Small firms, schools and branch offices keep switches, patch panels and a few servers in rooms that other people also use. They need a floor-standing 19-inch network cabinet with a lockable glass door, so that the equipment is safe from hands but its lights can be seen. Two installers bring it up the stairs in pieces and build it on site. Later, one technician must be able to take off the sides and back with only the key and bare hands.

It stands indoors on a level floor, loaded for years and seldom moved. It must take M10 floor anchors, an M6 building earth, and our existing tray of four 120 mm fans (centres 208 x 136 mm) under the roof. The frame, door, sides and back must all be earthed.

We make 2,000 a year. We are a sheet-metal enclosure maker with shears, lasers, punching, presses, brakes, welding, machining and a paint line. We buy from moulders, foundries, extruders, platers, spring makers, glass merchants and hardware stockists.

| Item | Target or limit |
|---|---|
| Equipment mounting | IEC 60297 / EIA-310, 36U |
| Body in plan, to suit 600 mm floor tiles | 600 x 800 mm; handle and locks up to 20 mm proud |
| Height over everything | 2,000 mm at most |
| Equipment load, standing still | 1,300 kg at least |
| Front to rear mounting faces | adjustable to 550 mm or more, in steps of 30 mm or less |
| Width of view through the door | 380 mm at least |
| Door opening, cabinet standing free | 180 degrees at least, either hand |
| Heaviest piece lifted on site | 25 kg |
| Cable entry, top and bottom | 300 x 35 mm at least |
| Protection | IP20 |
| Works cost | 280 euros at most |

The designer's answer:

**Fitting 36 units and 1.3 tonnes into the body**

36U is 36 x 44.45 = 1,600.2 mm. I put a 40 mm deep pan at top and bottom, with cross bars 60 mm high inside them. A body of 1,728 mm then leaves 1,728 - 120 = 1,608 mm between the bars, enough for the equipment to pass. Across, the standard asks for a 450 mm opening and hole columns 465.1 mm apart. I use a 451 mm opening, which leaves about 74 mm a side for rails, posts and panels.

I size for 1,500 kg to have a margin. That is 14.7 kN, or 3.7 kN a rail. With 93 kg of cabinet, each foot carries 1,593 x 9.81 / 4 = 3.9 kN. The other cases are small: a 15 kg door on its hinges, and a 100 N hand on the handle.

**A frame that goes up the stairs**

A fully welded frame would be stiffest, but pans, posts, bars and foot plates come to about 35 kg, well over the 25 kg limit. A kit of single posts and bars is light, but every corner then relies on screws. I go between the two: a front and a rear frame, each of two posts and two cross bars welded in a jig, bolted into a base and a roof. Each end frame weighs about 7 kg.

Extruded aluminium posts would need dies and corner castings, and the cost aim rules them out. The frame is folded DC01 sheet, punched on the turret and bent on the brake, with no dedicated press tools for the large parts. The post is 1.52 mm sheet folded five times, about 200 mm2 in section and 176 mm2 at the latch cut-outs, so 3.7 kN gives about 21 MPa there. Its ends are alike, so one post serves all four corners. An ear at each end stands on the pan's sheet and takes three M6 screws.

The feet stand 228 mm from the centreline and the posts' inner walls 256.5 mm. That offset bends each corner by 3.9 kN x 28.5 mm = 111 N·m. A foot plate of S355 flat bar, 100 x 120 x 8 mm, takes it first. Across the foot and anchor holes 94 mm of width is left, so the modulus is 94 x 8² / 6 = 1,003 mm3 and the stress 111 MPa. The cross bars, 1.9 mm thick, and gussets inside the posts carry the moment on. An 11 mm hole beside each foot takes the floor anchor.

**Rails that move without loose nuts**

Each rail is an L in 1.9 mm galvanised sheet, with 9.5 mm square holes for cage nuts. It has two M6 screws in the base bar, two in a mid beam and two in the roof bar. Bars and beams carry rows of drawn and tapped collars at 25 mm pitch, so a rail moves by taking out six screws from inside the cabinet. Slots with sliding nuts would give any depth, but they add loose parts and can creep under load. At the outermost holes the faces are 636 mm apart. Galvanised sheet saves painting the rails and mid beams, and their bare faces carry the earth.

**Panels that need only a key**

Screwed panels fail the bare-hands rule, and hinged ones need room beside the cabinet. Mine are 1.21 mm trays, 19 mm deep. Two tabs stand in slots in the base, two sliding latches hold the edges at mid height, and a bought cam lock holds the top. In 1.52 mm sheet they would weigh a quarter more for no need, since bars and a beam back up the side panels, and the posts back up the rear one. Six latches a cabinet makes 12,000 a year, enough to pay for moulds: a PA6 housing that snaps into the sheet, an acetal slider and a stainless spring.

**A door with no frame round the glass**

A full steel frame needs top and bottom members and four corners to weld and dress. Instead I bond a 5 mm tempered pane to two folded stiles, each 82 mm wide, which leaves 598 - 164 = 434 mm of view. The pane, 9.6 kg, stands on toes at the stiles' ends, so the 2 mm polyurethane bead doesn't hang its weight. The price is that a broken pane leaves no door.

The door turns on two sprung 6 mm pins, which a finger pin draws back by 10 mm to take it off. A nylon washer carries the weight to the base's front ledge. Both front corners have hinge holes, so the door can be turned over for the other hand. The keeper then moves, turned end for end, to the other front post, which has the same threads.

A plain cam lock would be cheapest, but it needs the key to shut and gives nothing to pull. I choose a swing handle that lies in its seat, 14 mm proud. The key frees it, a torsion spring throws it out 50 degrees, and a quarter turn moves a cam from behind a keeper. The keeper's lip slopes at 20 degrees and draws the door about 3 mm onto rubber buffers. Pressed home, the lever snaps shut without the key. Lever and spindle are die-cast zinc, the seat is glass-filled nylon and the catch acetal. The cam and keeper are laser-cut S355. At 2,000 a year the handle's tools are a real charge, and a bought handle is the first fallback if the cost runs over.

**Cables, air and earth**

Base and roof each have a 350 x 50 mm opening with a sliding cover and rubber edges. With its two screws slackened the cover opens a gap of about 44 mm, then clamps against the cables. Four round vents of 7 mm slots match the fan tray. Their open area is about 180 cm2.

Leads run from studs on the posts to plug-on tabs on the panels and door, and a braid joins the two stiles. Joint faces are masked from paint. An M6 stud in the base takes the building's earth.

**Putting it together**

In the works we weld the end frames, the side bars into the pans, and the nuts, brackets, studs and tabs, then coat. Foot plates, feet and cable covers go onto the pans. The pane is bonded, and handle and pins are fitted. On site the base is levelled and its anchor holes are started through it with a 10 mm drill. It is set aside while they are opened to 12 mm and the anchors' sleeves driven in, then put back and anchored. The frames stand in it and are bolted, then mid beams, rails, keeper and buffers follow. The roof is lowered on and bolted, the door and panels are hung, and the leads are plugged on.

**Check against the brief**

- 36U to IEC 60297: met, with 465.1 mm columns and a 451 mm opening.
- Plan: met, 600 x 800 mm. The handle's lock stands 15 mm proud and the side locks 3 mm.
- Height: met. It is 1,788 mm on its feet, and 1,811 mm with the feet wound out 17.5 mm and the roof's screw heads counted.
- Load: to be tested. With the load centred, the feet each carry 3.9 kN of their 10 kN rating, and the foot plates see 111 MPa. The frame has no diagonal bracing, so this holds only standing still on a level floor. It must not be tilted or moved loaded. Before the test, the side bars and mid beams must be worked out: they take the rails' load to the posts, and bend most with the rails set close together. Above the feet only steel carries the equipment, and it doesn't creep at room temperature if it stays below its yield point. The feet are finished in black plastic, so their supplier must confirm the 10 kN for years under load.
- Mounting depth: met, 636 mm in steps of 25 mm.
- View: met, 434 mm.
- Door: met, 203 degrees standing free, either hand. Each front post has a welded stud with its own nut for the door's earth lead, which moves over with the door. With a stud on the right post only, a door hinged on the left would have its lead bolted through a 5.5 mm hole, and its earth would depend on scraping paint on site. The left stud is 500 mm above the floor: the tab of the turned-over door comes at 274 mm, and the lead, about 0.47 m long, then hangs clear of the front bar. With another cabinet tight against the hinge side, it stops soon after 90 degrees.
- Heaviest piece: met, the door at about 15 kg.
- Cable entry: met, about 340 x 44 mm.
- IP20: met with the cable covers closed to a gap of 12 mm or less. The largest other holes, 11 mm, are filled by the anchors.
- Works cost: not costed. Turret and brake work, shared posts and bars, thin panels and unpainted rails serve it, but all parts, tools, labour and the anchors must be priced against the 280 euros before release.

The fan tray, M10 anchors and M6 earth have their places, and the frame, door, sides and back are all bonded to that earth. Panel removal by one person is to be tried: a panel has no stay, so it must be held as it tips, and its earth lead pulled off. The leads are about 0.4 m long, so a panel can be stood on the floor beside the cabinet, with both hands on it, before its lead comes off.

The main weak spot is tipping. Empty, it goes over sideways under 93 x 9.81 x 228 / 1,500 = 139 N at 1.5 m, and under about 80 N with the door folded right back. Every cabinet is empty at first, so four M10 anchors come in the kit and count in its works cost. Each is a drop-in sleeve, 12 x 40 mm, which a punch sets in concrete without torque, and a 105 mm threaded rod with a washer and nut. With 12 mm of the rod in the sleeve, 93 mm stands up. The base is 60 mm off the floor, so the nut's top comes at about 72 mm, or 90 mm with the feet wound out 17.5 mm. A floor that isn't concrete needs M10 anchors of its own kind. They must be fitted before the frames go up, whatever the load, with their nuts only snug, since a hard pull beside the feet would bend the foot plates. The model leaves the anchors out, since they are set in the building's floor. Without fans I estimate that it suits only about 300 W of equipment, still to be tested.

design.py (build123d, millimetres) builds the pieces and their assembly, and ends with product, the parts list, where each made piece names the folder of its shop programs. Its other words: bodies: what moves as one, the first standing still; joins: how the copies of a body hold; joints: a tree, each at 0 in the pose drawn; stops: copies that meet at the end of a range; springs: their two ends; cables: drawn only; order: each copy with the way it comes from, and how far; show: about six seconds of the product at work; carries: the load of its use; yearly: how many are made in a year; spec: the ratings, loads, sizes and flows of such a product; turn: leaves its place by turning. Part 1 of 2:

FILE: design.py
"""36U floor cabinet, 600 x 800, with a glass door and lift-off side and rear panels."""
from itertools import pairwise
from math import acos, atan2, cos, degrees, hypot, radians, sin, tan

from build123d import *


WIDTH, DEPTH, HEIGHT, FOOT_H = 600, 800, 1728, 60
THIN, SHEET, THICK, HEAVY = 1.21, 1.52, 1.9, 2.66  # gauges
BEND_R, S355_R = {THIN: 1.3, SHEET: 1.6, THICK: 1.9}, 2.9  # inside radii
RELIEF, THIN_RELIEF, THICK_RELIEF, SLIT, SEAM = 3.9, 3.2, 4.75, 2, 0.2  # bend reliefs and open corners
LIP = 9  # returned edges
# The screws run in tapped collars; their heads, the joints' faces and the lugs sit on masked metal, for the earth
M5, M5_CLOSE, M5_CLEAR, M6, M6_CLEAR, COLLAR_H = 5, 5.5, 6, 6, 6.6, 1.6
CONTACT_T, SMALL_CONTACT_T = 1.1, 0.6  # serrated spring washers
FIT = 0.5  # room between welded or folded parts

# Base and roof
PAN_H, LEDGE, REAR_LEDGE = 40, 25, 43
LEDGE_SHORT = 85  # the side ledges end short of the corners, so that the last folds can be reached
BEVEL_RUN, BEVEL_RISE = 20, 18
ENTRY_W, ENTRY_D, ENTRY_Y = 350, 50, 310
COVER_W, COVER_FRONT, COVER_REAR, COVER_LIP = 340, 234, 331, 30
COVER_SCREW_X, COVER_SCREW_Y, COVER_SLOT = 77, 248, 60
TRIM_WALL, TRIM_H, TRIM_GRIP = 1.5, 8, 0.2
VENT_X, VENT_Y, VENT_CENTRE = 104, 68, -12
VENT_RADII, VENT_W, VENT_WEB, VENT_SLOTS = (30, 40, 50), 7, 3, 8
FAN_X, FAN_HOLE_Y, FAN_SLOT_Y, FAN_HOLE, FAN_SLOT = 110, 158, 205, 7, (25, 3)  # fixings for a fan tray
TRAY_X, TRAY_YS = 198, (-160, 86)
FOOT_X, FOOT_Y = 228, 322
PLATE_XS, PLATE_YS, PLATE_T = (180, 280), (245, 365), 8  # reaches under the side bar and the cross bar
FOOT_HOLE, ANCHOR_HOLE, ANCHOR_Y = 15, 11, 268  # for a weld nut's spigot and an M10 floor anchor
PLATE_SCREWS = ((196, 262), (196, 328))
PEG_D, PEG_H, PEG_IN, PEG_Y = 5, 0.8, 10.5, 225  # half-sheared pegs locate the side bars for welding
PAD_D, PAD_H, PAD_FLUTES, BOSS_D, BOSS_H, STEM_D, STEM_TOP = 52, 11, 30, 28, 23, 12, 75
WELD_NUT_H, LOCK_NUT_H, STEM_PITCH, FOOT_OUT = 10, 6, 1.75, 17.5

# Bars, posts, beams and rails
FRAME_X, BAR_H, BAR_ROW, ROW_PITCH, ROW_HOLES, REAR_HOLES = 256.5, 60, 47, 25, 24, 19
POST_Y, POST_SIDE, POST_FACE, POST_STEP, POST_RETURN, POST_FLANGE = 378, 43, 33, 20, 12, 44
POST_L = HEIGHT - 2 * PAN_H
SIDE_BAR_W, REAR_BAR_W = 25, 12
SIDE_BAR_FOOT, CROSS_BAR_FOOT = 17, 10  # flanges on the pan's floor
FRONT_BAR_W = 25  # deeper than the post's step, so that the brake reaches its second fold
BAR_X = FRAME_X - THICK  # the mid beams lie on the posts; the thinner side bars leave room for the ears to slide on
FRONT_Y, REAR_Y = POST_Y - FRONT_BAR_W, POST_Y - POST_STEP - REAR_BAR_W
POST_ROW_Y, POST_HOLE = 344, 4.5
EAR_SCREWS = ((303, BAR_ROW), (333, BAR_ROW), (303, 17))
EAR_Y, GUSSET_H = 295, 100  # a post stands on its ears and gussets, behind the side bars
STEP_HOLES, FACE_HOLE, FACE_HOLE_Z, KNOCKOUT, KNOCKOUT_Z = (728, 768), 6.5, 50, (8, 42, 0.4), 430
BEAM_H, BEAM_L, BEAM_TAB = 68, 706, 22
BEAM_FLANGE = SIDE_BAR_W  # it backs up the side panel
U, UNITS, RACK_COLUMNS, RACK_OPENING, RACK_HOLE, RACK_STEP = 44.45, 36, 465.1, 451, 9.5, 15.875  # EIA-310, 19 inch
RAIL_Y, RAIL_FACE, RAIL_LEG, RAIL_FACE_L, RAIL_LEG_L = 243, BAR_X - RACK_OPENING / 2, 65, 1644, 1668
RAIL_SCREW_Y, RAIL_LEG_ROW, RAIL_NOTCH = 8.5 * ROW_PITCH, 52, 4
TICK_X, TICK_L, TICK_W, TICK_DEPTH = 11, 9, 1, 0.2
RAIL_END_Z, HEAD_HOLE = HEIGHT / 2 - BAR_ROW, 12
RAIL_HOLES = [(RAIL_SCREW_Y - k * ROW_PITCH, z) for z, count in ((-RAIL_END_Z, 2), (-U / 2, 1), (U / 2, 1), (RAIL_END_Z, 2))
              for k in range(count)]

# Panels, their latches and locks
PANEL_D, PANEL_GAP, PANEL_TOP_GAP = 19, 1, 3
PANEL_LIP, PANEL_LIP_SHORT, NOSE_CUT = 12, 50, 5.5
SIDE_W, REAR_W = 2 * (POST_Y - POST_SIDE - PANEL_GAP), WIDTH - 2 * (POST_FACE + PANEL_GAP)
TAB_X, TAB_W, TAB_L, TAB_IN, TAB_SLOT, TAB_SLOT_IN = 200, 30, 10, 16, 3, 15.5
LATCH_IN, BEZEL, BEZEL_H, WINDOW, LATCH_CUT = 29, (46, 28), 2, (24, 19), (43.4, 23.2)
LATCH_WALL, LATCH_PLAY, LATCH_STROKE = 1.6, 0.2, 7
ARM_W, ARM_T, ARM_ROOM, BARB, BARB_Z = 8, 1.4, 1, 0.7, 1.55  # snap arms
NOSE_W, NOSE_TIP, NOSE_FACE, SLIDER_BACK, SLIDER_TAIL = 12, 34, 7, 13.5, -14.5
RAMP, RAMP_LAND = 35, 0.7  # lead-ins of the latches and the handle's catch, from the way of closing
LATCH_SPRING_D, LATCH_WIRE, LATCH_SEATS = 5, 0.5, (-10, 13)
LOCK_Z, LOCK_HEAD, LOCK_D, LOCK_FLATS, LOCK_L = 781, 25, 19, 16, 22
SQUARE, CAM_W, CAM_CRANK, CAM_L, CAM_PLAY = 8, 16, 17, 39, 1

# Door and hinges
DOOR_W, DOOR_H, DOOR_D, WASHER_T = 598, 1642, 18, 2.5
STILE_W, BUFFER_X, BUFFER_Z, BUFFER_D, BUFFER_H = 82, 248, 49, 12, 4.5
STILE_END, STILE_LIP, HEM, GLASS_T = 70, (39, 61), 18, 5
BOND_W, BOND_T = 15, 2
GLASS_Z, GLASS_H = 3 * SHEET + BOND_T, DOOR_H - 2 * (SHEET + BOND_T)
HINGE_IN, PIN_D, PIN_HOLE = 9, 6, 6.3
PIN_L, PIN_OUT, PIN_STROKE, PIN_CHAMFER = 80, 10, 10, 1
BRACKET_IN, BRACKET_WEB, BRACKET_EAR, SWING_CUT = 65, 6, 5.5, 2
FINGER_SLOT = 4  # an ISO 8752 pin of 3 is up to 3.5 across outside its hole
FINGER_D, FINGER_L, FINGER_IN, HINGE_SPRING_D, HINGE_WIRE = 3, 36, 22, 8.5, 0.9
HINGE_X, HINGE_Y = DOOR_W / 2 - HINGE_IN, HINGE_IN - DEPTH / 2
DOOR_Z = PAN_H + WASHER_T + DOOR_H / 2

# Swing handle: heights count outward from the door's face
HANDLE_X, SEAT, SEAT_TOP, SEAT_RIM, SEAT_H, SEAT_WALL = -276, (35, 160), (25, 126), 5, 13, 1.8
LEVER_W, LEVER_FOOT, LEVER_TOP, LEVER_WALL, PIVOT_Y, KEY_Y = 19, 8, 14, 1.5, 53, -44
POCKET_W, HEAD_ROOM, POCKET_FLOOR, SEAT_BACK, SEAT_BODY_W = 20, 22, -1, -3, 25.6
PIVOT_Z, PIVOT_D, LIFT, REST_Y, SEAT_SCREW_Y = 9, 3, 50, -25, 70.5
LEVER_HEAD, KEEL_W, KEEL_Z, KEEL_ENDS, CHEEK_R = 11, 3.4, 4, (-32, 44.5), 3.5
SPINDLE_D, SPINDLE_COLLAR, SLEEVE_D, SLEEVE_Z = 12, 18, 18, -10
CAM_Z, DOOR_CAM_L, CAM_TAIL = SLEEVE_Z - 0.3, 25, (8, 13)
STOP_W, STOP_L = 4.2, 9.5
RING_BORE, RING_CORD, RING_SEAT_DS, RING_SEAT_L = 11.5, 1.5, (14.3, 14), 2  # two O-rings brake the drafted spindle
FORK_W, FORK_GAP, FORK_R, FORK_BACK, SPINDLE_TAP = 11.6, 6.4, 3.2, 6, (8.5, 14)
COIL_R, COIL_WIRE, COIL_TURNS, COIL_PITCH, COIL_LEG = 2.8, 0.9, 5.5, 0.95, 5.5
KEY_HEAD, KEY_D, KEY_FLATS = 16, 12, 10.5
CATCH_W, CATCH_H, CATCH_NOSE, CATCH_WALL, CATCH_STROKE, CATCH_GRIP = 9.6, 5.6, 6, 2, 4, 3
LOCK_BAR_L, LOCK_BAR_W, KEY_SQUARE, LOCK_PLAY = 9, 9.5, 4.5, 0.4
CATCH_Y, CATCH_Z = KEY_Y + LOCK_BAR_L - CATCH_GRIP, SEAT_BACK - LATCH_PLAY - CATCH_H
CATCH_SEAT = CATCH_NOSE + LATCH_SEATS[1] - LATCH_SEATS[0]  # it takes the latches' spring
CATCH_L = CATCH_SEAT + 2 * CATCH_WALL
BOX_YS, BOX_Z = (KEY_Y + POCKET_W / 2, CATCH_Y + CATCH_L + CATCH_STROKE + SEAT_WALL), CATCH_Z - LATCH_PLAY
BOX_W, BOX_Y, BOX_SCREW_X = 24, sum(BOX_YS) / 2, 8.5
LOCK_BAR_Z = LEVER_TOP - CATCH_Z + LOCK_PLAY
KEEPER_X, KEEPER_W, KEEPER_ZS, KEEPER_WEB, KEEPER_LIP, KEEPER_RAMP, KEEPER_SLOT = 277, 22, (-10, 10), 24, 13, 20, 3
COLLAR_TOP = PIVOT_Z - LEVER_W / 2 * sin(radians(LIFT)) - (PIVOT_Z - LEVER_FOOT) * cos(radians(LIFT))

# Earth leads and their studs
STUD_D, STUD_FLANGE, LUG_T, LUG_L = 14, 1, 0.8, 18  # the flange is kept bare, as the lug's contact face
BLADE, BLADE_FOOT, PLUG, PLUG_Z, PLUG_L = (6.3, 0.8, 11), (20, 12, 0.8), (3.4, 8.4, 11), 3, 12  # 6.3 tab and flag receptacle, DIN 46244
BLADE_IN, DOOR_BLADE, BASE_STUD, POST_STUD_ZS = 45, (48, 650), (-210, 235), (11.25 * U, 12.25 * U)
LEAD_DROP, LEAD_CLEAR = 160, 28
LEFT_STUD_Z = -424  # high enough for the turned-over door's lead to hang clear of the front bar
BRAID_STUD, BRAID_RUN = (48, -720), (STILE_W, -806, 13.2)

UP = (Align.CENTER, Align.CENTER, Align.MIN)
DOWN = (Align.CENTER, Align.CENTER, Align.MAX)
BOTH = (-1, 1)


def folded(path, t, r):
    """Section of a bent sheet: the path runs along one face, with the metal on its left."""
    points = [Vector(p) for p in path]
    left = [(b - a).normalized().rotate(Axis.Z, 90) for a, b in pairwise(points)]
    normals = list(zip(left[:1] + left, left + left[-1:]))
    across = [p + (m + n) * t / (1 + m.dot(n)) for p, (m, n) in zip(points, normals)]
    with BuildSketch() as section:
        Polygon(*points, *across[::-1], align=None)
        for p, q, (m, n) in list(zip(points, across, normals))[1:-1]:
            outer, inner = (p, q) if m.cross(n).Z > 0 else (q, p)
            fillet(section.vertices().sort_by_distance(inner)[0], r)
            fillet(section.vertices().sort_by_distance(outer)[0], r + t)
    return section.sketch


def bend(plane, path, t, start, end, r=None):
    """A length of bent sheet, from start to end along the plane's normal."""
    with BuildPart() as strip:
        with BuildSketch(plane.offset(start)):
            add(folded(path, t, r or BEND_R[t]))
        extrude(amount=end - start)
    return strip.part


def block(xs, ys, zs):
    """A box between two values of x, of y and of z."""
    low = [min(v) for v in (xs, ys, zs)]
    return Solid.make_box(*[abs(b - a) for a, b in (xs, ys, zs)]).moved(Pos(*low))


def row(count, pitch):
    return [(k - (count - 1) / 2) * pitch for k in range(count)]


def tapped(sheet, plane, points, d, t=SHEET):
    """The sheet with drawn and tapped collars; the plane is the face where the screws go in, and points their way."""
    with BuildPart() as part:
        add(sheet)
        for across, mode in ((d + t, Mode.ADD), (d, Mode.SUBTRACT)):
            with BuildSketch(plane):
                with Locations(*points):
                    Circle(across / 2)
            extrude(amount=t + COLLAR_H, mode=mode)
    return part.part


def pan(run, rise):
    """Tray with ledges turned inward; its front and rear walls begin with a bevel of run by rise."""
    x, y, inside, top = WIDTH / 2, DEPTH / 2, SHEET + SEAM, PAN_H - RELIEF
    wall = [(y, rise), (y, PAN_H)] if run else [(y, PAN_H)]
    foot = Vector(y - run, 0)
    slope = (Vector(wall[0]) - foot).normalized()
    rear = wall + [(y - REAR_LEDGE, PAN_H)]
    front = [(y - LEDGE, PAN_H)] + wall[::-1]
    with BuildPart() as tray:
        add(bend(Plane.XZ, [(LEDGE - x, PAN_H), (-x, PAN_H), (-x, 0), (x, 0), (x, PAN_H), (x - LEDGE, PAN_H)],
                 SHEET, RELIEF - foot.X, foot.X - RELIEF))
        end = y - LEDGE_SHORT
        corner = [(foot.X + (RELIEF * slope.X - inside) / slope.Y, RELIEF)]
        corner += [(y - inside, rise + inside * (1 - slope.Y) / slope.X)] if run else []
        outline = [(end, RELIEF), *corner, (y - inside, PAN_H), (end, PAN_H)]
        for side in BOTH:  # the side walls close the corners
            add(block((-x, x), (side * (end - SLIT), side * y), (top, PAN_H)), mode=Mode.SUBTRACT)
            with BuildSketch(Plane.YZ.offset(-x), Plane.YZ.offset(x - SHEET)):
                Polygon(*[(side * a, b) for a, b in outline][::side], align=None)
            extrude(amount=SHEET)
        flip = lambda path: [(-a, b) for a, b in path]
        add(bend(Plane.YZ, flip(front + [(foot.X, 0)]) + [foot] + rear, SHEET, RELIEF - x, x - RELIEF))
        start = foot + slope * RELIEF
        for path in (flip(front + [(start.X, start.Y)]), [start] + rear):
            add(bend(Plane.YZ, path, SHEET, inside - x, x - inside))
        with BuildSketch():
            with Locations((0, ENTRY_Y)):
                Rectangle(ENTRY_W, ENTRY_D)
        extrude(amount=SHEET, mode=Mode.SUBTRACT)
        with GridLocations(2 * (BAR_X + PEG_IN), 2 * PEG_Y, 2, 2):
            Cylinder(PEG_D / 2, SHEET + PEG_H, align=UP)
            Cylinder(PEG_D / 2, PEG_H, align=UP, mode=Mode.SUBTRACT)
        with BuildSketch(Plane.XY.offset(PAN_H)):  # hinge holes for either hand of door
            with Locations((-HINGE_X, HINGE_Y), (HINGE_X, HINGE_Y)):
                Circle(PIN_HOLE / 2)
        extrude(amount=-SHEET, mode=Mode.SUBTRACT)
    return tapped(tray.part, Plane.XY, [(s * COVER_SCREW_X, COVER_SCREW_Y) for s in BOTH], M5)


def make_base():
    front, under = -DEPTH / 2, PAN_H - SHEET
    with BuildPart() as base:
        add(pan(0, 0))
        for s in BOTH:  # the front ledge, which carries the door, reaches over the side walls and bears on them
            wall, edge = (s * (WIDTH / 2 - SHEET), s * WIDTH / 2), (s * (WIDTH / 2 - RELIEF), s * WIDTH / 2)
            add(block(wall, (front, front + LEDGE + FIT), (under - SEAM, PAN_H)), mode=Mode.SUBTRACT)
            add(block(edge, (front + RELIEF, front + LEDGE), (under, PAN_H)))
        with BuildSketch():
            with GridLocations(2 * FOOT_X, 2 * FOOT_Y, 2, 2):
                Circle(FOOT_HOLE / 2)
            for d, x, y in ((ANCHOR_HOLE, FOOT_X, ANCHOR_Y), *[(M6_CLEAR, *p) for p in PLATE_SCREWS]):
                with GridLocations(2 * x, 2 * y, 2, 2):
                    Circle(d / 2)
        extrude(amount=SHEET, mode=Mode.SUBTRACT)
        with BuildSketch(Plane.XY.offset(PAN_H)):  # slots for the panels' tabs
            with GridLocations(WIDTH - 2 * TAB_SLOT_IN, 2 * TAB_X, 2, 2):
                Rectangle(TAB_SLOT, TAB_W + 2 * FIT)
            with Locations(*[(s * TAB_X, POST_Y - TAB_SLOT_IN) for s in BOTH]):
                Rectangle(TAB_W + 2 * FIT, TAB_SLOT)
        extrude(amount=-SHEET, mode=Mode.SUBTRACT)
    return base.part


def vent_slot(radius):
    """One arc of a vent, about the vent's centre."""
    span = 360 / VENT_SLOTS - degrees((VENT_W + VENT_WEB) / radius)
    return SlotArc(CenterArc((0, 0), radius, -span / 2, span), VENT_W)


def make_roof():
    arcs = [vent_slot(r) for r in VENT_RADII]
    with BuildPart() as roof:
        add(pan(BEVEL_RUN, BEVEL_RISE))
        with BuildSketch():
            with Locations((0, VENT_CENTRE)):
                with GridLocations(2 * VENT_X, 2 * VENT_Y, 2, 2), PolarLocations(0, VENT_SLOTS):
                    add(arcs)
                with GridLocations(2 * FAN_X, 2 * FAN_HOLE_Y, 2, 2):
                    Circle(FAN_HOLE / 2)
                with GridLocations(2 * FAN_X, 2 * FAN_SLOT_Y, 2, 2):
                    Rectangle(*FAN_SLOT)
            with Locations(*[(s * TRAY_X, y) for s in BOTH for y in TRAY_YS]):
                Circle(FAN_HOLE / 2)
        extrude(amount=SHEET, mode=Mode.SUBTRACT)
    return roof.part


def channel(top, foot):
    """The path of a bar's section. Heights count from the pan's underside; the wall at x = 0 faces into the cabinet."""
    return [(top, BAR_H), (0, BAR_H), (0, SHEET), (foot, SHEET)]


def make_side_bar():
    """A channel on the pan's floor, with a row of threads for the rails."""
    top, foot, half = (BAR_H - RELIEF, BAR_H), (0, SHEET + RELIEF), REAR_Y - FIT
    with BuildPart() as side_bar:
        add(bend(Plane.XZ, channel(SIDE_BAR_W, SIDE_BAR_FOOT), SHEET, -half, half))
        for s in BOTH:  # the wall's ends are free, and spring to the posts' ears; the fingers back up the panel
            end = (s * (EAR_Y - 2), s * half)
            add([block((0, 8), end, top), block((0, SIDE_BAR_FOOT), end, foot)], mode=Mode.SUBTRACT)
            add(block((0, SIDE_BAR_W), (s * (POST_Y - POST_SIDE + 1), s * half), top), mode=Mode.SUBTRACT)
        with BuildSketch(Plane.YZ):
            with Locations(*[(s * y, z) for s in BOTH for y, z in EAR_SCREWS]):
                Circle(M6_CLEAR / 2)
        extrude(amount=SHEET, mode=Mode.SUBTRACT)
        with BuildSketch(Plane.XY.offset(SHEET)):
            with Locations((PEG_IN, -PEG_Y), (PEG_IN, PEG_Y)):
                Circle(PEG_D / 2 + 0.1)
        extrude(amount=SHEET, mode=Mode.SUBTRACT)
    return tapped(side_bar.part, Plane.YZ, [(y, BAR_ROW) for y in row(ROW_HOLES, ROW_PITCH)], M6)


def make_front_bar():
    """Cross member of the front frame. It stands on the pan's floor, and takes the moment of the feet."""
    path, half = [(FRONT_BAR_W, PAN_H + FIT), *channel(FRONT_BAR_W, CROSS_BAR_FOOT)], WIDTH / 2 - POST_FACE - FIT
    with BuildPart() as front_bar:
        add(bend(Plane.XZ, path, THICK, -half, half))
        for s in BOTH:  # notched round the post's step
            end = (s * FRAME_X, s * half)
            add([block((0, FRONT_BAR_W - POST_STEP + FIT), end, (0, BAR_H)), block((0, CROSS_BAR_FOOT), end, (0, PAN_H))],
                mode=Mode.SUBTRACT)
    return front_bar.part


def make_rear_bar():
    """Cross member of the rear frame."""
    with BuildPart() as rear_bar:
        add(bend(Plane.XZ, channel(REAR_BAR_W, CROSS_BAR_FOOT), THICK, -FRAME_X, FRAME_X))
        with BuildSketch(Plane.YZ):
            with Locations(*[(y, BAR_ROW) for y in row(REAR_HOLES, ROW_PITCH)]):
                Circle(POST_HOLE / 2)
        extrude(amount=THICK, mode=Mode.SUBTRACT)
    return rear_bar.part


def make_foot_plate():
    """Stiffens one corner of the base. About its foot; turned over, it serves the other side."""
    with BuildPart() as plate:
        add(block([x - FOOT_X for x in PLATE_XS], [y - FOOT_Y for y in PLATE_YS], (-PLATE_T / 2, PLATE_T / 2)))
        Hole(FOOT_HOLE / 2)
        with Locations((0, ANCHOR_Y - FOOT_Y)):
            Hole(ANCHOR_HOLE / 2)
        with Locations(*[(x - FOOT_X, y - FOOT_Y) for x, y in PLATE_SCREWS]):
            Hole(M6 / 2)
    return plate.part

def make_post():
    """About its outer corner. Both ends are alike, so it serves at all four corners."""
    flange, column, (width, length, depth) = WIDTH / 2 - FRAME_X, WIDTH / 2 - KEEPER_X, KNOCKOUT
    path = [(POST_RETURN, POST_SIDE), (0, POST_SIDE), (0, 0), (POST_FACE, 0), (POST_FACE, POST_STEP),
            (flange, POST_STEP), (flange, POST_FLANGE)]
    nose, catch = (-NOSE_W / 2 - 2, NOSE_W / 2 + 2), NOSE_FACE - LATCH_PLAY
    face, inner = Plane((0, 0, 0), (1, 0, 0), (0, 1, 0)), Plane((flange, 0, 0), (0, 1, 0), (-1, 0, 0))
    with BuildPart() as post:
        add(bend(Plane.XY, path, SHEET, FIT - POST_L / 2, POST_L / 2 - FIT))
        for s in BOTH:
            add(block((flange - SHEET, flange), (POST_STEP + RELIEF, POST_Y - EAR_Y),
                      (s * (HEIGHT / 2 - BAR_H), s * (HEIGHT / 2 - SHEET))))
        with BuildSketch(inner):
            with Locations((POST_Y - POST_ROW_Y, 0)), GridLocations(0, U / 2, 1, 2 * UNITS + 1):
                Circle(POST_HOLE / 2)
        extrude(amount=SHEET, mode=Mode.SUBTRACT)
        with BuildSketch(Plane.YZ.offset(POST_FACE - SHEET)):
            with Locations(*[(POST_STEP / 2, s * z) for s in BOTH for z in STEP_HOLES]):
                Circle(M5_CLOSE / 2)
        extrude(amount=SHEET, mode=Mode.SUBTRACT)
        with BuildSketch(face):  # holes and knockouts for other locks and hinges
            with Locations((column, -FACE_HOLE_Z), (column, FACE_HOLE_Z)):
                Circle(FACE_HOLE / 2)
        extrude(amount=SHEET, mode=Mode.SUBTRACT)
        for amount, mode in ((SHEET + depth, Mode.ADD), (depth, Mode.SUBTRACT)):
            with BuildSketch(face):
                with Locations((column, -KNOCKOUT_Z), (column, KNOCKOUT_Z)):
                    Rectangle(width, length)
            extrude(amount=amount, mode=mode)
        # catches for the latches of a side panel and of the rear panel
        add(block((catch, POST_RETURN), (POST_SIDE - SHEET, POST_SIDE), nose), mode=Mode.SUBTRACT)
        add(block((POST_FACE - SHEET, POST_FACE), (catch, SLIDER_BACK + FIT), nose), mode=Mode.SUBTRACT)
    screws = [(POST_Y - y, s * (HEIGHT / 2 - z)) for y, z in (*EAR_SCREWS, (POST_ROW_Y, (HEIGHT - U) / 2)) for s in BOTH]
    return tapped(tapped(post.part, inner, screws, M6), face, [(column, z) for z in KEEPER_ZS], M5)


def gusset_corners():
    """x counts from the post's side face, y from the pan's underside."""
    wall, ear, foot = SHEET + SEAM, WIDTH / 2 - FRAME_X - SHEET, WIDTH / 2 - PLATE_XS[1]
    return [(foot, SHEET), (ear, SHEET), (ear, GUSSET_H), (wall, GUSSET_H), (wall, PAN_H + RELIEF)]


def make_gusset():
    """Carries a cross member's wall on through the post, so that the frame's corner is stiff."""
    with BuildPart() as gusset:
        with BuildSketch():
            Polygon(*gusset_corners(), align=None)
            fillet(vertices(), SHEET)
        extrude(amount=SHEET / 2, both=True)
    return gusset.part


def make_mid_beam():
    z, half = BEAM_H / 2, BEAM_L / 2 - BEAM_TAB
    with BuildPart() as beam:
        add(bend(Plane.XZ, [(BEAM_FLANGE, z), (0, z), (0, -z), (BEAM_FLANGE, -z)], THICK, -half, half))
        with BuildSketch(Plane.YZ):
            RectangleRounded(BEAM_L, BEAM_H - 2 * THICK_RELIEF, 2)
            with GridLocations(2 * POST_ROW_Y, U, 2, 2):
                Circle(M6_CLEAR / 2, mode=Mode.SUBTRACT)
        extrude(amount=THICK)
    return tapped(beam.part, Plane.YZ, GridLocations(ROW_PITCH, U, ROW_HOLES, 2).local_locations, M6, THICK)


def make_rail():
    """About its outer corner; the face takes M6 cage nuts to EIA-310."""
    column, deepest = BAR_X - RACK_COLUMNS / 2, RAIL_Y - RAIL_SCREW_Y + row(ROW_HOLES, ROW_PITCH)[-1]
    face = Plane((0, 0, 0), (1, 0, 0), (0, 1, 0))
    with BuildPart() as rail:
        add(bend(Plane.XY, [(0, RAIL_LEG), (0, 0), (RAIL_FACE, 0)], THICK, -RAIL_FACE_L / 2, RAIL_FACE_L / 2))
        add(block((0, THICK), (THICK_RELIEF, RAIL_LEG), (-RAIL_LEG_L / 2, RAIL_LEG_L / 2)))
        with BuildSketch(face):
            with Locations((column, 0)), GridLocations(0, U, 1, UNITS):
                with GridLocations(0, RACK_STEP, 1, 3):
                    Rectangle(RACK_HOLE, RACK_HOLE)
                with Locations((-RACK_HOLE / 2, 0)):  # a notch marks the middle hole of each unit
                    Circle(RAIL_NOTCH / 2)
        extrude(amount=THICK, mode=Mode.SUBTRACT)
        with BuildSketch(Plane.YZ):
            with Locations((RAIL_LEG_ROW, 0)), GridLocations(0, U, 1, UNITS), GridLocations(0, RACK_STEP, 1, 3):
                Rectangle(RACK_HOLE, RACK_HOLE)
            with Locations(*[(RAIL_Y - y, z) for y, z in RAIL_HOLES]):
                Circle(M6_CLEAR / 2)
            with Locations(*[(deepest - EAR_SCREWS[0][0], s * RAIL_END_Z) for s in BOTH]):
                Circle(HEAD_HOLE / 2)  # goes over a post's screw in the outermost setting
        extrude(amount=THICK, mode=Mode.SUBTRACT)
        with BuildSketch(face):
            with Locations((TICK_X, 0)), GridLocations(0, U, 1, UNITS + 1):
                Rectangle(TICK_L, TICK_W)
        extrude(amount=TICK_DEPTH, mode=Mode.SUBTRACT)
    return rail.part


def make_cable_cover():
    """About its lip, which stands in the cable entry."""
    with BuildPart() as cover:
        add(bend(Plane.YZ, [(COVER_FRONT - COVER_REAR, -THIN), (0, -THIN), (0, COVER_LIP)], THIN, -COVER_W / 2, COVER_W / 2))
        with BuildSketch():
            with Locations(*[(s * COVER_SCREW_X, COVER_SCREW_Y + COVER_SLOT / 2 - COVER_REAR) for s in BOTH]):
                SlotCenterToCenter(COVER_SLOT, M5_CLEAR, rotation=90)
        extrude(amount=-THIN, mode=Mode.SUBTRACT)
    return cover.part


def make_edge_trim():
    with BuildPart() as trim:
        with BuildSketch(Plane.YZ):
            with Locations((0, TRIM_WALL)):
                RectangleRounded(THIN + 2 * TRIM_WALL, TRIM_H, 1, align=(Align.CENTER, Align.MAX))
            Rectangle(THIN - TRIM_GRIP, TRIM_H, align=(Align.CENTER, Align.MAX), mode=Mode.SUBTRACT)
        extrude(amount=COVER_W / 2, both=True)
    return trim.part


def double_d(d, flats):
    with BuildSketch() as outline:
        Circle(d / 2)
        Rectangle(flats, d, mode=Mode.INTERSECT)
    return outline.sketch


def panel(width):
    """The outer face lies at z = 0, y is up, and the latches lie on the x axis."""
    x, low, high, relief = width / 2, -POST_L / 2, POST_L / 2 - PANEL_TOP_GAP, THIN_RELIEF
    inside, nose, lip = THIN + SEAM, NOSE_W / 2 + 1, x - PANEL_LIP
    path = [(-lip, PANEL_D), (-x, PANEL_D), (-x, 0), (x, 0), (x, PANEL_D), (lip, PANEL_D)]
    with BuildPart() as tray:
        add(bend(Plane.XZ, path, THIN, relief - high, -low - relief))
        for end, s in ((low, 1), (high, -1)):  # the lips stop short of the ends, which are folded last
            short = end + s * PANEL_LIP_SHORT
            add(block((-x, x), (end, short + s * SLIT), (PANEL_D - relief, PANEL_D)), mode=Mode.SUBTRACT)
            add([block((k * x, k * (x - THIN)), (end + s * inside, short), (relief, PANEL_D)) for k in BOTH])
        add(bend(Plane.YZ, [(low, TAB_IN - relief), (low, 0), (high, 0), (high, PANEL_D)], THIN, relief - x, x - relief))
        for s in BOTH:
            add(bend(Plane.YZ, [(low - TAB_L, TAB_IN - THIN), (low, TAB_IN - THIN), (low, relief)], THIN,
                     s * TAB_X - TAB_W / 2, s * TAB_X + TAB_W / 2))
            # a window for the latch's nose; the lip runs on behind it
            add(block((s * x, s * (x - NOSE_CUT)), (-nose, nose), (NOSE_FACE - 1, PANEL_D)), mode=Mode.SUBTRACT)
        with BuildSketch():
            with GridLocations(width - 2 * LATCH_IN, 0, 2, 1):
                Rectangle(*LATCH_CUT)
            with Locations((0, LOCK_Z)):
                add(double_d(LOCK_D + 0.3, LOCK_FLATS + 0.3))
        extrude(amount=THIN, mode=Mode.SUBTRACT)
    return tray.part


def make_side_panel():
    return panel(SIDE_W)


def make_rear_panel():
    return panel(REAR_W)


def make_latch_housing():
    """Bezel, and a cradle behind its window; x points to the panel's edge, z into the cabinet."""
    (length, width), floor = WINDOW, SLIDER_BACK + LATCH_PLAY
    inside, edge = width / 2, LATCH_CUT[1] / 2
    outside = edge - 0.3
    with BuildPart() as housing:
        with BuildSketch():
            RectangleRounded(*BEZEL, 1)
        extrude(amount=-BEZEL_H, taper=5)
        with BuildSketch():
            Rectangle(length, 2 * outside)
        extrude(amount=floor + LATCH_WALL, taper=1)
        with BuildSketch():  # ribs locate it in the cut-out
            Rectangle(LATCH_CUT[0] - 0.6, 2 * outside)
            Rectangle(LATCH_CUT[0], width + 0.4, mode=Mode.SUBTRACT)
        extrude(amount=2, taper=1)
        add(block((-ARM_W / 2 - 1, ARM_W / 2 + 1), (-edge, edge), (0, floor)), mode=Mode.SUBTRACT)
        with BuildSketch(Plane.YZ):  # two arms hang from the floor and snap behind the coated sheet
            Polygon((inside, BARB_Z), (edge + BARB, BARB_Z), (edge + BARB, BARB_Z + 0.5), (inside + ARM_T, BARB_Z + 4.5),
                    (inside + ARM_T, floor), (inside, floor), align=None)
            mirror(about=Plane.YZ)
        extrude(amount=ARM_W / 2, both=True)
        with BuildSketch(Plane.XY.offset(floor)):
            Rectangle(length, width)
        extrude(amount=-floor - BEZEL_H, taper=-0.6, mode=Mode.SUBTRACT)
        with BuildSketch(Plane.XY.offset(floor)):  # spring seat
            with Locations((LATCH_SEATS[0] + 0.05, 0)):
                Rectangle(LATCH_WALL, LATCH_SPRING_D - 0.2, align=(Align.MAX, Align.CENTER))
        extrude(amount=NOSE_FACE + 0.5 - floor, taper=0.6)
    return housing.part


def arm_rooms():
    """Recesses in the slider's sides, into which the housing's arms bend as it is snapped in."""
    with BuildPart() as rooms:
        with BuildSketch(Plane.XY.offset(BARB_Z - 0.3)):
            with GridLocations(0, WINDOW[1] - 2 * LATCH_PLAY, 1, 2):
                Rectangle(ARM_W + 2, 2 * ARM_ROOM)
        extrude(amount=SLIDER_BACK, taper=-0.6)
    return rooms.part


def make_latch_slider():
    half, wall = WINDOW[1] / 2 - LATCH_PLAY, LATCH_WALL
    front, shoulder, ear = LATCH_CUT[0] / 2 - FIT, LATCH_IN - THIN, WINDOW[0] / 2 + LATCH_STROKE - 0.1
    groove, seat, wide, pocket = LATCH_SPRING_D / 2 + 0.3, LATCH_SEATS[1], half + wall, WINDOW[0] / 2 - 1
    parting, left = Plane.XY.offset(NOSE_FACE), (Align.MIN, Align.CENTER)
    with BuildPart() as slider:
        with BuildSketch(parting):
            with Locations((SLIDER_TAIL, 0)):
                Rectangle(front - SLIDER_TAIL, 2 * half, align=left)
        extrude(amount=LATCH_PLAY - NOSE_FACE, taper=0.6)
        with BuildSketch(Plane.XY.offset(LATCH_PLAY)):  # finger pockets, with a rib between them
            for start, end in ((-pocket, -1), (1, pocket), (pocket + wall, front - wall)):
                with Locations((start, 0)):
                    Rectangle(end - start, 2 * (half - ARM_ROOM - wall), align=left)
        extrude(amount=NOSE_FACE - wall - LATCH_PLAY, taper=1, mode=Mode.SUBTRACT)
        side = [(SLIDER_TAIL, half), (ear, half), (ear, wide), (shoulder, wide), (shoulder, NOSE_W / 2), (NOSE_TIP, NOSE_W / 2)]
        with BuildSketch(parting):
            Polygon(*[(x, -y) for x, y in side], *side[::-1], align=None)
        extrude(amount=SLIDER_BACK - NOSE_FACE, taper=0.6)
        back = Plane.XY.offset(SLIDER_BACK)
        with BuildSketch(back):  # the spring's channel, and cores beside it
            with Locations((SLIDER_TAIL - 1, 0)):
                Rectangle(seat - SLIDER_TAIL + 1.05, 2 * groove, align=left)
            with Locations(*[(SLIDER_TAIL + wall, s * (groove + half - ARM_ROOM) / 2) for s in BOTH]):
                Rectangle(seat - SLIDER_TAIL - wall, half - ARM_ROOM - groove - 2 * wall, align=left)
        extrude(amount=NOSE_FACE - SLIDER_BACK, taper=0.6, mode=Mode.SUBTRACT)
        add(arm_rooms(), mode=Mode.SUBTRACT)
        with BuildSketch(back):
            with Locations((seat + wall, 0)):
                Rectangle(shoulder - seat - 2 * wall, 2 * (half - wall), align=left)
                Rectangle(NOSE_TIP - seat - 2 * wall - 1, NOSE_W - 2 * wall, align=left)
        extrude(amount=NOSE_FACE + wall - SLIDER_BACK, taper=0.6, mode=Mode.SUBTRACT)
        rise = SLIDER_BACK - NOSE_FACE - RAMP_LAND
        with BuildSketch(Plane.XZ):  # lead-in
            Polygon((NOSE_TIP - rise * tan(radians(RAMP)), SLIDER_BACK), (NOSE_TIP, SLIDER_BACK - rise),
                    (NOSE_TIP, SLIDER_BACK), align=None)
        extrude(amount=NOSE_W, both=True, mode=Mode.SUBTRACT)
    return slider.part


def coil(outside, wire, length):
    with BuildPart() as spring:
        Cylinder(outside / 2, length, align=UP)
        Hole(outside / 2 - wire)
    return spring.part


def make_latch_spring():
    return coil(LATCH_SPRING_D, LATCH_WIRE, LATCH_SEATS[1] - LATCH_SEATS[0])


def tongue(length, width):
    """A round-ended strip that reaches length along y from the centre of its hub."""
    with BuildSketch() as outline:
        with Locations((0, (length - width / 2) / 2)):
            SlotOverall(length + width / 2, width, rotation=90)
    return outline.sketch


def cam_outline(length, width=CAM_W, square=SQUARE):
    with BuildSketch() as outline:
        add(tongue(length, width))
        Rectangle(square + 0.2, square + 0.2, mode=Mode.SUBTRACT)
    return outline.sketch


def cranked_cam(reach):
    """Its tongue stands behind a roof bar whose far wall lies reach behind the panel's face."""
    step = reach + CAM_PLAY - LOCK_L
    with BuildPart() as cam:
        path = [(-CAM_W / 2, 0), (CAM_CRANK, 0), (CAM_CRANK, step), (CAM_L, step)]
        add(bend(Plane.YZ, path, THICK, -CAM_W / 2, CAM_W / 2, S355_R))
        with BuildSketch():
            add(cam_outline(CAM_L))
        extrude(amount=step + THICK, mode=Mode.INTERSECT)
    return cam.part


def make_side_cam():
    return cranked_cam(WIDTH / 2 - BAR_X)


def make_rear_cam():
    return cranked_cam(POST_Y - REAR_Y)


def stile():
    """About its outer edge: the face lies at z = 0, and the pane is bonded on the hem."""
    end, inside, (lip_from, lip_to), hem_r = DOOR_H / 2, SHEET + SEAM, STILE_LIP, 1.5 * SHEET
    with BuildPart() as strip:
        add(bend(Plane.XZ, [(LIP, DOOR_D), (0, DOOR_D), (0, 0), (lip_to + SLIT, 0)], SHEET, RELIEF - end, end - RELIEF))
        with BuildSketch(Plane.XZ):
            with Locations((STILE_W - hem_r, hem_r)):
                Circle(hem_r)
                Circle(hem_r - SHEET, mode=Mode.SUBTRACT)
                Rectangle(hem_r, 2 * hem_r, align=(Align.MAX, Align.CENTER), mode=Mode.SUBTRACT)
            for start, z in ((lip_to + SLIT, 0), (STILE_W - HEM, 2 * hem_r - SHEET)):
                with Locations((start, z)):
                    Rectangle(STILE_W - hem_r - start, SHEET, align=Align.MIN)
        extrude(amount=end, both=True)
        for s in BOTH:  # the return stops short of the hinges
            add(block((0, LIP), (s * (end - STILE_END - SLIT), s * end), (DOOR_D - RELIEF, DOOR_D)), mode=Mode.SUBTRACT)
            add(block((0, SHEET), (s * (end - STILE_END), s * (end - inside)), (RELIEF, DOOR_D)))
        cap = [(end - RELIEF, 0), (end, 0), (end, DOOR_D), (end - LIP, DOOR_D)]
        with BuildPart(mode=Mode.PRIVATE) as closure:  # end flange; its lip meets the buffer, its toe holds the pane
            add(bend(Plane.YZ, cap[:3], SHEET, RELIEF, lip_to))
            add(block((inside, RELIEF), (end - SHEET, end), (RELIEF, DOOR_D)))
            add(block((lip_from - SLIT, lip_to), (end - SHEET, end), (DOOR_D - RELIEF, DOOR_D)), mode=Mode.SUBTRACT)
            add(bend(Plane.YZ, cap, SHEET, lip_from, lip_to))
            add(bend(Plane.YZ, [(end, GLASS_Z), *cap[2:]], SHEET, lip_to, STILE_W - HEM + BOND_W))
        add([closure.part, closure.part.mirror(Plane.XZ)])
    return strip.part


def make_hinge_stile():
    with BuildPart() as hinge_stile:
        add(stile())
        for s in BOTH:  # beside the hinges the edge is square, and is cut back to swing past the post
            add(block((0, SHEET), (s * (DOOR_H / 2 - STILE_END), s * DOOR_H / 2), (DOOR_D - SWING_CUT, DOOR_D)), mode=Mode.SUBTRACT)
        with BuildSketch(Plane.XZ.offset(-DOOR_H / 2), Plane.XZ.offset(DOOR_H / 2 - SHEET)):
            with Locations((HINGE_IN, HINGE_IN)):
                Circle(PIN_HOLE / 2)
        extrude(amount=SHEET, mode=Mode.SUBTRACT)
    return hinge_stile.part


def make_lock_stile():
    with BuildPart() as lock_stile:
        add(stile())
        with BuildSketch():
            with Locations((DOOR_W / 2 + HANDLE_X, 0)):
                SlotCenterToCenter(2 * PIVOT_Y, SEAT_BODY_W + 0.4, rotation=90)
                with GridLocations(0, 2 * SEAT_SCREW_Y, 1, 2):
                    Circle(1.75)
        extrude(amount=SHEET, mode=Mode.SUBTRACT)
    return lock_stile.part


def make_hinge_bracket():
    """About the pin, from the door's end. The web stands on the stile's end flange and carries the door;
    its slot guides and stops the finger pin. The ear guides the pin and seats its spring."""
    web, ear, half = BRACKET_WEB + SHEET, -BRACKET_IN - SHEET, DOOR_D / 2 - SHEET
    with BuildPart() as bracket:
        add(bend(Plane.XZ, [(-BRACKET_EAR, ear), (web, ear), (web, -SHEET)], SHEET, -half, half))
        chamfer(bracket.edges().filter_by(Axis.X).group_by(Axis.Z)[-1], SHEET)
        with BuildSketch(Plane.YZ.offset(BRACKET_WEB)):
            with Locations((0, -FINGER_IN - PIN_STROKE / 2)):
                SlotOverall(PIN_STROKE + FINGER_D, FINGER_SLOT, rotation=90)
        extrude(amount=SHEET, mode=Mode.SUBTRACT)
        Hole(PIN_HOLE / 2)
    return bracket.part


def make_hinge_pin():
    """Its tip is at z = 0."""
    with BuildPart() as pin:
        Cylinder(PIN_D / 2, PIN_L, align=DOWN)
        chamfer(pin.edges().filter_by(GeomType.CIRCLE).sort_by(Axis.Z)[-1], PIN_CHAMFER)
        with Locations(Pos(0, 0, -FINGER_IN - PIN_OUT) * Rot(0, 90, 0)):
            Hole(FINGER_D / 2)
    return pin.part


def make_hinge_spring():
    return coil(HINGE_SPRING_D, HINGE_WIRE, BRACKET_IN - FINGER_IN - FINGER_D / 2)


def lock_slot():
    """The lock bar passes the seat's floor here, however the key stands."""
    with BuildSketch() as slot:
        with Locations((0, KEY_Y)):
            Rectangle(POCKET_W - 0.2, 2 * (BOX_YS[0] - KEY_Y))
    return slot.sketch

def make_handle_seat():
    (width, length), wall = SEAT, SEAT_WALL
    with BuildPart() as seat:
        for z, size in ((0, SEAT), (SEAT_RIM, (width - 0.3, length - 0.3)), (SEAT_H, SEAT_TOP)):
            with BuildSketch(Plane.XY.offset(z)):
                RectangleRounded(*size, 1.5)
        loft(ruled=True)
        with BuildPart(mode=Mode.SUBTRACT):  # cored from behind, round the pocket and the screw bosses
            for z, dx, dy in ((0, wall, wall), (4.5, wall + 0.15, wall + 0.15), (7.2, 3.2, 7.5)):
                with BuildSketch(Plane.XY.offset(z)):
                    Rectangle(width - 2 * dx, length - 2 * dy)
            loft(ruled=True)
            with BuildSketch():
                SlotCenterToCenter(2 * PIVOT_Y, SEAT_BODY_W, rotation=90)
            extrude(amount=SEAT_H, taper=-1, mode=Mode.SUBTRACT)
            with BuildSketch():
                SlotCenterToCenter(2 * SEAT_SCREW_Y, 7, rotation=90)
            extrude(amount=SEAT_H, taper=-1, mode=Mode.SUBTRACT)
        with BuildSketch():
            SlotCenterToCenter(2 * PIVOT_Y, SEAT_BODY_W, rotation=90)
        extrude(amount=SEAT_BACK, taper=1)
        with BuildSketch(Plane((0, PIVOT_Y, SEAT_BACK))):
            Circle(SLEEVE_D / 2)
            Rectangle(SLEEVE_D / 2 - 0.5, SLEEVE_D / 2 - 0.5, align=Align.MAX)  # braces the post
        extrude(amount=SLEEVE_Z - SEAT_BACK, taper=1)
        with BuildSketch(Plane((0, PIVOT_Y, SEAT_BACK))):  # a post meets the cam's flank at 0 and its tail at 90 degrees
            with Locations((-CAM_W / 2, -CAM_TAIL[0] / 2)):
                Rectangle(STOP_W, STOP_L, align=Align.MAX)
        extrude(amount=CAM_Z - HEAVY - SEAT_BACK, taper=0.6)
        back, wide, low = Plane.XY.offset(SEAT_BACK), CATCH_W + 2 * LATCH_PLAY, (Align.CENTER, Align.MIN)
        with BuildSketch(back):  # the catch's box, with two screw bosses and a peg for the spring
            with Locations((0, BOX_YS[0])):
                Rectangle(wide + 2 * wall, BOX_YS[1] - BOX_YS[0], align=low)
        extrude(amount=BOX_Z - SEAT_BACK, taper=1)
        with BuildSketch(back):
            with Locations((-BOX_SCREW_X, BOX_Y), (BOX_SCREW_X, BOX_Y)):
                Circle(3)
        extrude(amount=BOX_Z - SEAT_BACK, taper=1)
        with BuildSketch(back):
            with Locations((0, CATCH_Y - 0.1)):
                Rectangle(wide, CATCH_L + CATCH_STROKE, align=low)
        extrude(amount=BOX_Z - SEAT_BACK, taper=-1, mode=Mode.SUBTRACT)
        with BuildSketch(back):
            with Locations((0, CATCH_Y + CATCH_SEAT)):
                Rectangle(LATCH_SPRING_D, CATCH_WALL, align=low)
        extrude(amount=CATCH_Z - SEAT_BACK, taper=0.6)
        floor = Plane.XY.offset(POCKET_FLOOR)
        with BuildSketch(floor):
            SlotCenterToCenter(2 * PIVOT_Y, POCKET_W, rotation=90)
        extrude(amount=SEAT_H - POCKET_FLOOR, taper=-0.6, mode=Mode.SUBTRACT)
        with BuildSketch(floor):
            with Locations((0, PIVOT_Y)):
                Circle(HEAD_ROOM / 2)
        extrude(amount=SEAT_H - POCKET_FLOOR, taper=-0.6, mode=Mode.SUBTRACT)
        with BuildSketch(floor):  # the lever comes to rest on this rib
            with Locations((0, REST_Y)):
                Rectangle(POCKET_W + 1, wall)
        extrude(amount=KEEL_Z - POCKET_FLOOR, taper=0.6)
        with BuildSketch(floor):
            with Locations((0, PIVOT_Y)):
                Circle(SPINDLE_D / 2 + 0.15)
        extrude(amount=CAM_Z - POCKET_FLOOR, taper=1, mode=Mode.SUBTRACT)
        with BuildSketch(floor):
            add(lock_slot())
        extrude(amount=SEAT_BACK - POCKET_FLOOR, taper=1, mode=Mode.SUBTRACT)
        for d, z in zip(RING_SEAT_DS, (POCKET_FLOOR - RING_SEAT_L, SLEEVE_Z)):
            with Locations((0, PIVOT_Y, z)):
                Cylinder(d / 2, RING_SEAT_L, align=UP, mode=Mode.SUBTRACT)
        with Locations(*[place for s in BOTH for place in ((0, s * SEAT_SCREW_Y), (s * BOX_SCREW_X, BOX_Y, BOX_Z))]):
            Cylinder(1.15, 7.2, align=UP, mode=Mode.SUBTRACT)
    return seat.part


def make_handle_catch():
    """About its tip. The lock bar pushes the ramp aside as the lever is pressed home, and the catch springs out over it."""
    rise, low = CATCH_H - RAMP_LAND, (Align.CENTER, Align.MIN)
    with BuildPart() as catch:
        with BuildSketch():
            Rectangle(CATCH_W, CATCH_L, align=low)
        extrude(amount=CATCH_H, taper=0.6)
        with BuildSketch():
            with Locations((0, CATCH_NOSE)):
                Rectangle(CATCH_W - 2 * CATCH_WALL, CATCH_L - CATCH_NOSE - CATCH_WALL, align=low)
        extrude(amount=CATCH_H, taper=-0.6, mode=Mode.SUBTRACT)
        with BuildSketch(Plane.YZ):
            Polygon((0, RAMP_LAND), (rise * tan(radians(RAMP)), CATCH_H), (0, CATCH_H), align=None)
        extrude(amount=CATCH_W, both=True, mode=Mode.SUBTRACT)
    return catch.part


def make_catch_cover():
    with BuildPart() as cover:
        with BuildSketch():
            RectangleRounded(BOX_W, BOX_YS[1] - BOX_YS[0], 2)
            with GridLocations(2 * BOX_SCREW_X, 0, 2, 1):
                Circle(1.7, mode=Mode.SUBTRACT)
        extrude(amount=SHEET)
    return cover.part


def lever_casting():
    """A channel with a keel and a solid head, for 100 N at 80 from the pivot."""
    ceiling, foot, low = Plane.XY.offset(LEVER_TOP - LEVER_WALL), Plane.XY.offset(LEVER_FOOT), PIVOT_Z - CHEEK_R
    upward = (Align.CENTER, Align.MIN)
    with BuildPart() as lever:
        with BuildSketch(foot):
            SlotCenterToCenter(2 * PIVOT_Y, LEVER_W, rotation=90)
        extrude(amount=LEVER_TOP - LEVER_FOOT, taper=1.5)
        fillet(lever.edges().group_by(Axis.Z)[-1], 1)
        with BuildSketch(foot):
            SlotCenterToCenter(2 * PIVOT_Y, LEVER_W - 2 * LEVER_WALL + 0.4, rotation=90)
            with Locations((0, PIVOT_Y - LEVER_HEAD)):
                Rectangle(LEVER_W, 2 * LEVER_W, align=upward, mode=Mode.SUBTRACT)
        extrude(amount=LEVER_TOP - LEVER_WALL - LEVER_FOOT, taper=3, mode=Mode.SUBTRACT)
        with BuildSketch(ceiling):  # keel
            with Locations((0, KEEL_ENDS[0])):
                Rectangle(KEEL_W, KEEL_ENDS[1] - KEEL_ENDS[0], align=upward)
        extrude(amount=KEEL_Z - ceiling.origin.Z, taper=2)
        fillet(lever.faces().filter_by(Plane.XY).sort_by(Axis.Z)[-2].edges(), 0.4)
        with BuildSketch(foot):  # cheeks for the pivot
            with Locations((0, PIVOT_Y)):
                Rectangle(LEVER_W - 0.4, 2 * CHEEK_R - 0.4)
        extrude(amount=low - LEVER_FOOT, taper=2.5)
        with BuildSketch(Plane.XY.offset(low)):  # room for the spindle's fork
            with Locations((0, PIVOT_Y - FORK_BACK - 1)):
                RectangleRounded(FORK_W + 0.8, FORK_BACK + 8, 1.5, align=upward)
        extrude(amount=ceiling.origin.Z - low, taper=2, mode=Mode.SUBTRACT)
        with BuildSketch(ceiling):  # the spring bears on this pad
            with Locations((0, PIVOT_Y - COIL_LEG)):
                Rectangle(FORK_GAP - 0.6, 2)
        extrude(amount=PIVOT_Z + COIL_R + COIL_WIRE / 2 - ceiling.origin.Z, taper=5)
        with BuildSketch(ceiling):  # boss for the lock
            with Locations((0, KEY_Y)):
                Circle(LEVER_W / 2 - 0.6)
        extrude(amount=LEVER_FOOT - ceiling.origin.Z, taper=3)
        with BuildSketch(Plane.XY.offset(LEVER_TOP)):
            with Locations((0, KEY_Y)):
                add(double_d(KEY_D + 0.2, KEY_FLATS + 0.2))
        extrude(amount=LEVER_FOOT - LEVER_TOP, taper=-2.5, mode=Mode.SUBTRACT)
    return lever.part


def make_handle_lever():
    with BuildPart() as lever:
        add(lever_casting())
        with Locations(Pos(0, PIVOT_Y, PIVOT_Z) * Rot(0, 90, 0)):
            Hole(PIVOT_D / 2)
    return lever.part


def spindle_casting():
    with BuildPart() as spindle:
        with BuildSketch(Plane.XY.offset(POCKET_FLOOR)):
            Circle(SPINDLE_COLLAR / 2)
        extrude(amount=COLLAR_TOP - POCKET_FLOOR, taper=3)
        with BuildSketch(Plane.XY.offset(POCKET_FLOOR)):
            Circle(SPINDLE_D / 2)
        extrude(amount=CAM_Z - POCKET_FLOOR, taper=1)
        with BuildSketch(Plane.XY.offset(CAM_Z)):
            RectangleRounded(SQUARE, SQUARE, 0.5)
        extrude(amount=0.2 - HEAVY, taper=2)
        with BuildPart():  # the fork; the spring's lower leg lies on the floor of its gap
            with BuildSketch(Plane.XY.offset(COLLAR_TOP)):
                with Locations((0, -FORK_BACK)):
                    Rectangle(FORK_W, FORK_BACK + FORK_R, align=(Align.CENTER, Align.MIN))
            extrude(amount=PIVOT_Z + FORK_R - COLLAR_TOP, taper=1)
            fillet(edges().group_by(Axis.Z)[-1].filter_by(Axis.X), FORK_R - 0.2)
            with BuildSketch(Plane.XY.offset(PIVOT_Z - COIL_R - COIL_WIRE / 2)):
                Rectangle(FORK_GAP, 3 * FORK_BACK)
            extrude(amount=PIVOT_Z, taper=-1, mode=Mode.SUBTRACT)
    return spindle.part


def make_handle_spindle():
    end, (thread, drilled) = CAM_Z + 0.2 - HEAVY, SPINDLE_TAP
    with BuildPart() as spindle:
        add(spindle_casting())
        with Locations(Pos(0, 0, PIVOT_Z) * Rot(0, 90, 0)):
            Hole(PIVOT_D / 2 + 0.1)
        with Locations((0, 0, end)):
            Cylinder(M5 / 2, thread, align=UP, mode=Mode.SUBTRACT)
            Cylinder(2.1, drilled, align=UP, mode=Mode.SUBTRACT)
        with Locations((0, 0, end + drilled)):
            Cone(2.1, 0, 2.1 / tan(radians(59)), align=UP, mode=Mode.SUBTRACT)
    return spindle.part


def spring_legs():
    """Root and heading of the lever spring's two legs, about the pivot."""
    return [(Vector(s * COIL_TURNS * COIL_PITCH / 2, 0, -s * COIL_R), Vector(0, -1, 0)) for s in BOTH]


def make_lever_spring():
    with BuildPart() as spring:
        with Locations(Rot(0, 90, 0)):
            Cylinder(COIL_R + COIL_WIRE / 2 + 0.01, 2 * spring_legs()[1][0].X + COIL_WIRE + 0.02)
            Hole(COIL_R - COIL_WIRE / 2 - 0.01)
        for root, heading in spring_legs():
            with Locations(Plane(root, z_dir=heading).location):
                Cylinder(COIL_WIRE / 2, COIL_LEG, align=UP)
    return spring.part


def make_door_cam():
    with BuildPart() as cam:
        with BuildSketch():
            add(cam_outline(DOOR_CAM_L))
            with Locations((0, -CAM_TAIL[1])):
                Rectangle(CAM_TAIL[0], CAM_TAIL[1] - SQUARE / 2 - 1, align=(Align.CENTER, Align.MIN))
        extrude(amount=-HEAVY)
    return cam.part


def make_lock_bar():
    """Reaches under the catch, and holds the lever down until the key turns it aside."""
    with BuildPart() as lock_bar:
        with BuildSketch():
            add(cam_outline(LOCK_BAR_L, LOCK_BAR_W, KEY_SQUARE), rotation=180)
        extrude(amount=SHEET)
    return lock_bar.part


def make_keeper():
    """A Z on the left front post. The cam's tip rides down the sloping lip and draws the door onto its buffers;
    the slots set how far."""
    half, slope, tip = KEEPER_W / 2, tan(radians(KEEPER_RAMP)), DOOR_Z - HEIGHT / 2 + PIVOT_Y - DOOR_CAM_L
    lip = [(y, DEPTH / 2 - POST_Y + CAM_Z + (y - tip) * slope) for y in (KEEPER_WEB, KEEPER_WEB + KEEPER_LIP)]
    with BuildPart() as keeper:
        add(bend(Plane.YZ, [(KEEPER_ZS[0] - LIP, 0), (KEEPER_WEB, 0), *lip], THICK, -half, half, S355_R))
        with BuildSketch():
            with Locations(*[(0, z) for z in KEEPER_ZS]):
                SlotCenterToCenter(KEEPER_SLOT, M5_CLOSE, rotation=90)
        extrude(amount=THICK, mode=Mode.SUBTRACT)
    return keeper.part


# Bought parts, without their threads, serrations, slits and insides
def turned(*steps):
    """Cylinders on the z axis, each (diameter, from, to)."""
    with BuildPart() as part:
        for d, start, end in steps:
            with Locations((0, 0, start)):
                Cylinder(d / 2, end - start, align=UP)
    return part.part


def screw(d, length, head, height):
    with BuildPart() as part:
        add(turned((d, -length, 0), (head, 0, height)))
        fillet(part.edges().group_by(Axis.Z)[-1], height * 0.8)
        with BuildSketch(Plane.XY.offset(height)):
            RegularPolygon(0.3 * d, 6, major_radius=False)
        extrude(amount=-0.6 * height, mode=Mode.SUBTRACT)
    return part.part


def nut(d, flats, height):
    with BuildPart() as part:
        with BuildSketch():
            RegularPolygon(flats / 2, 6, major_radius=False)
            Circle(d / 2, mode=Mode.SUBTRACT)
        extrude(amount=height)
    return part.part


def flange_nut(d, flats, flange):
    with BuildPart() as part:
        add([nut(d, flats, d), coil(flange, (flange - d) / 2, 1)])
    return part.part
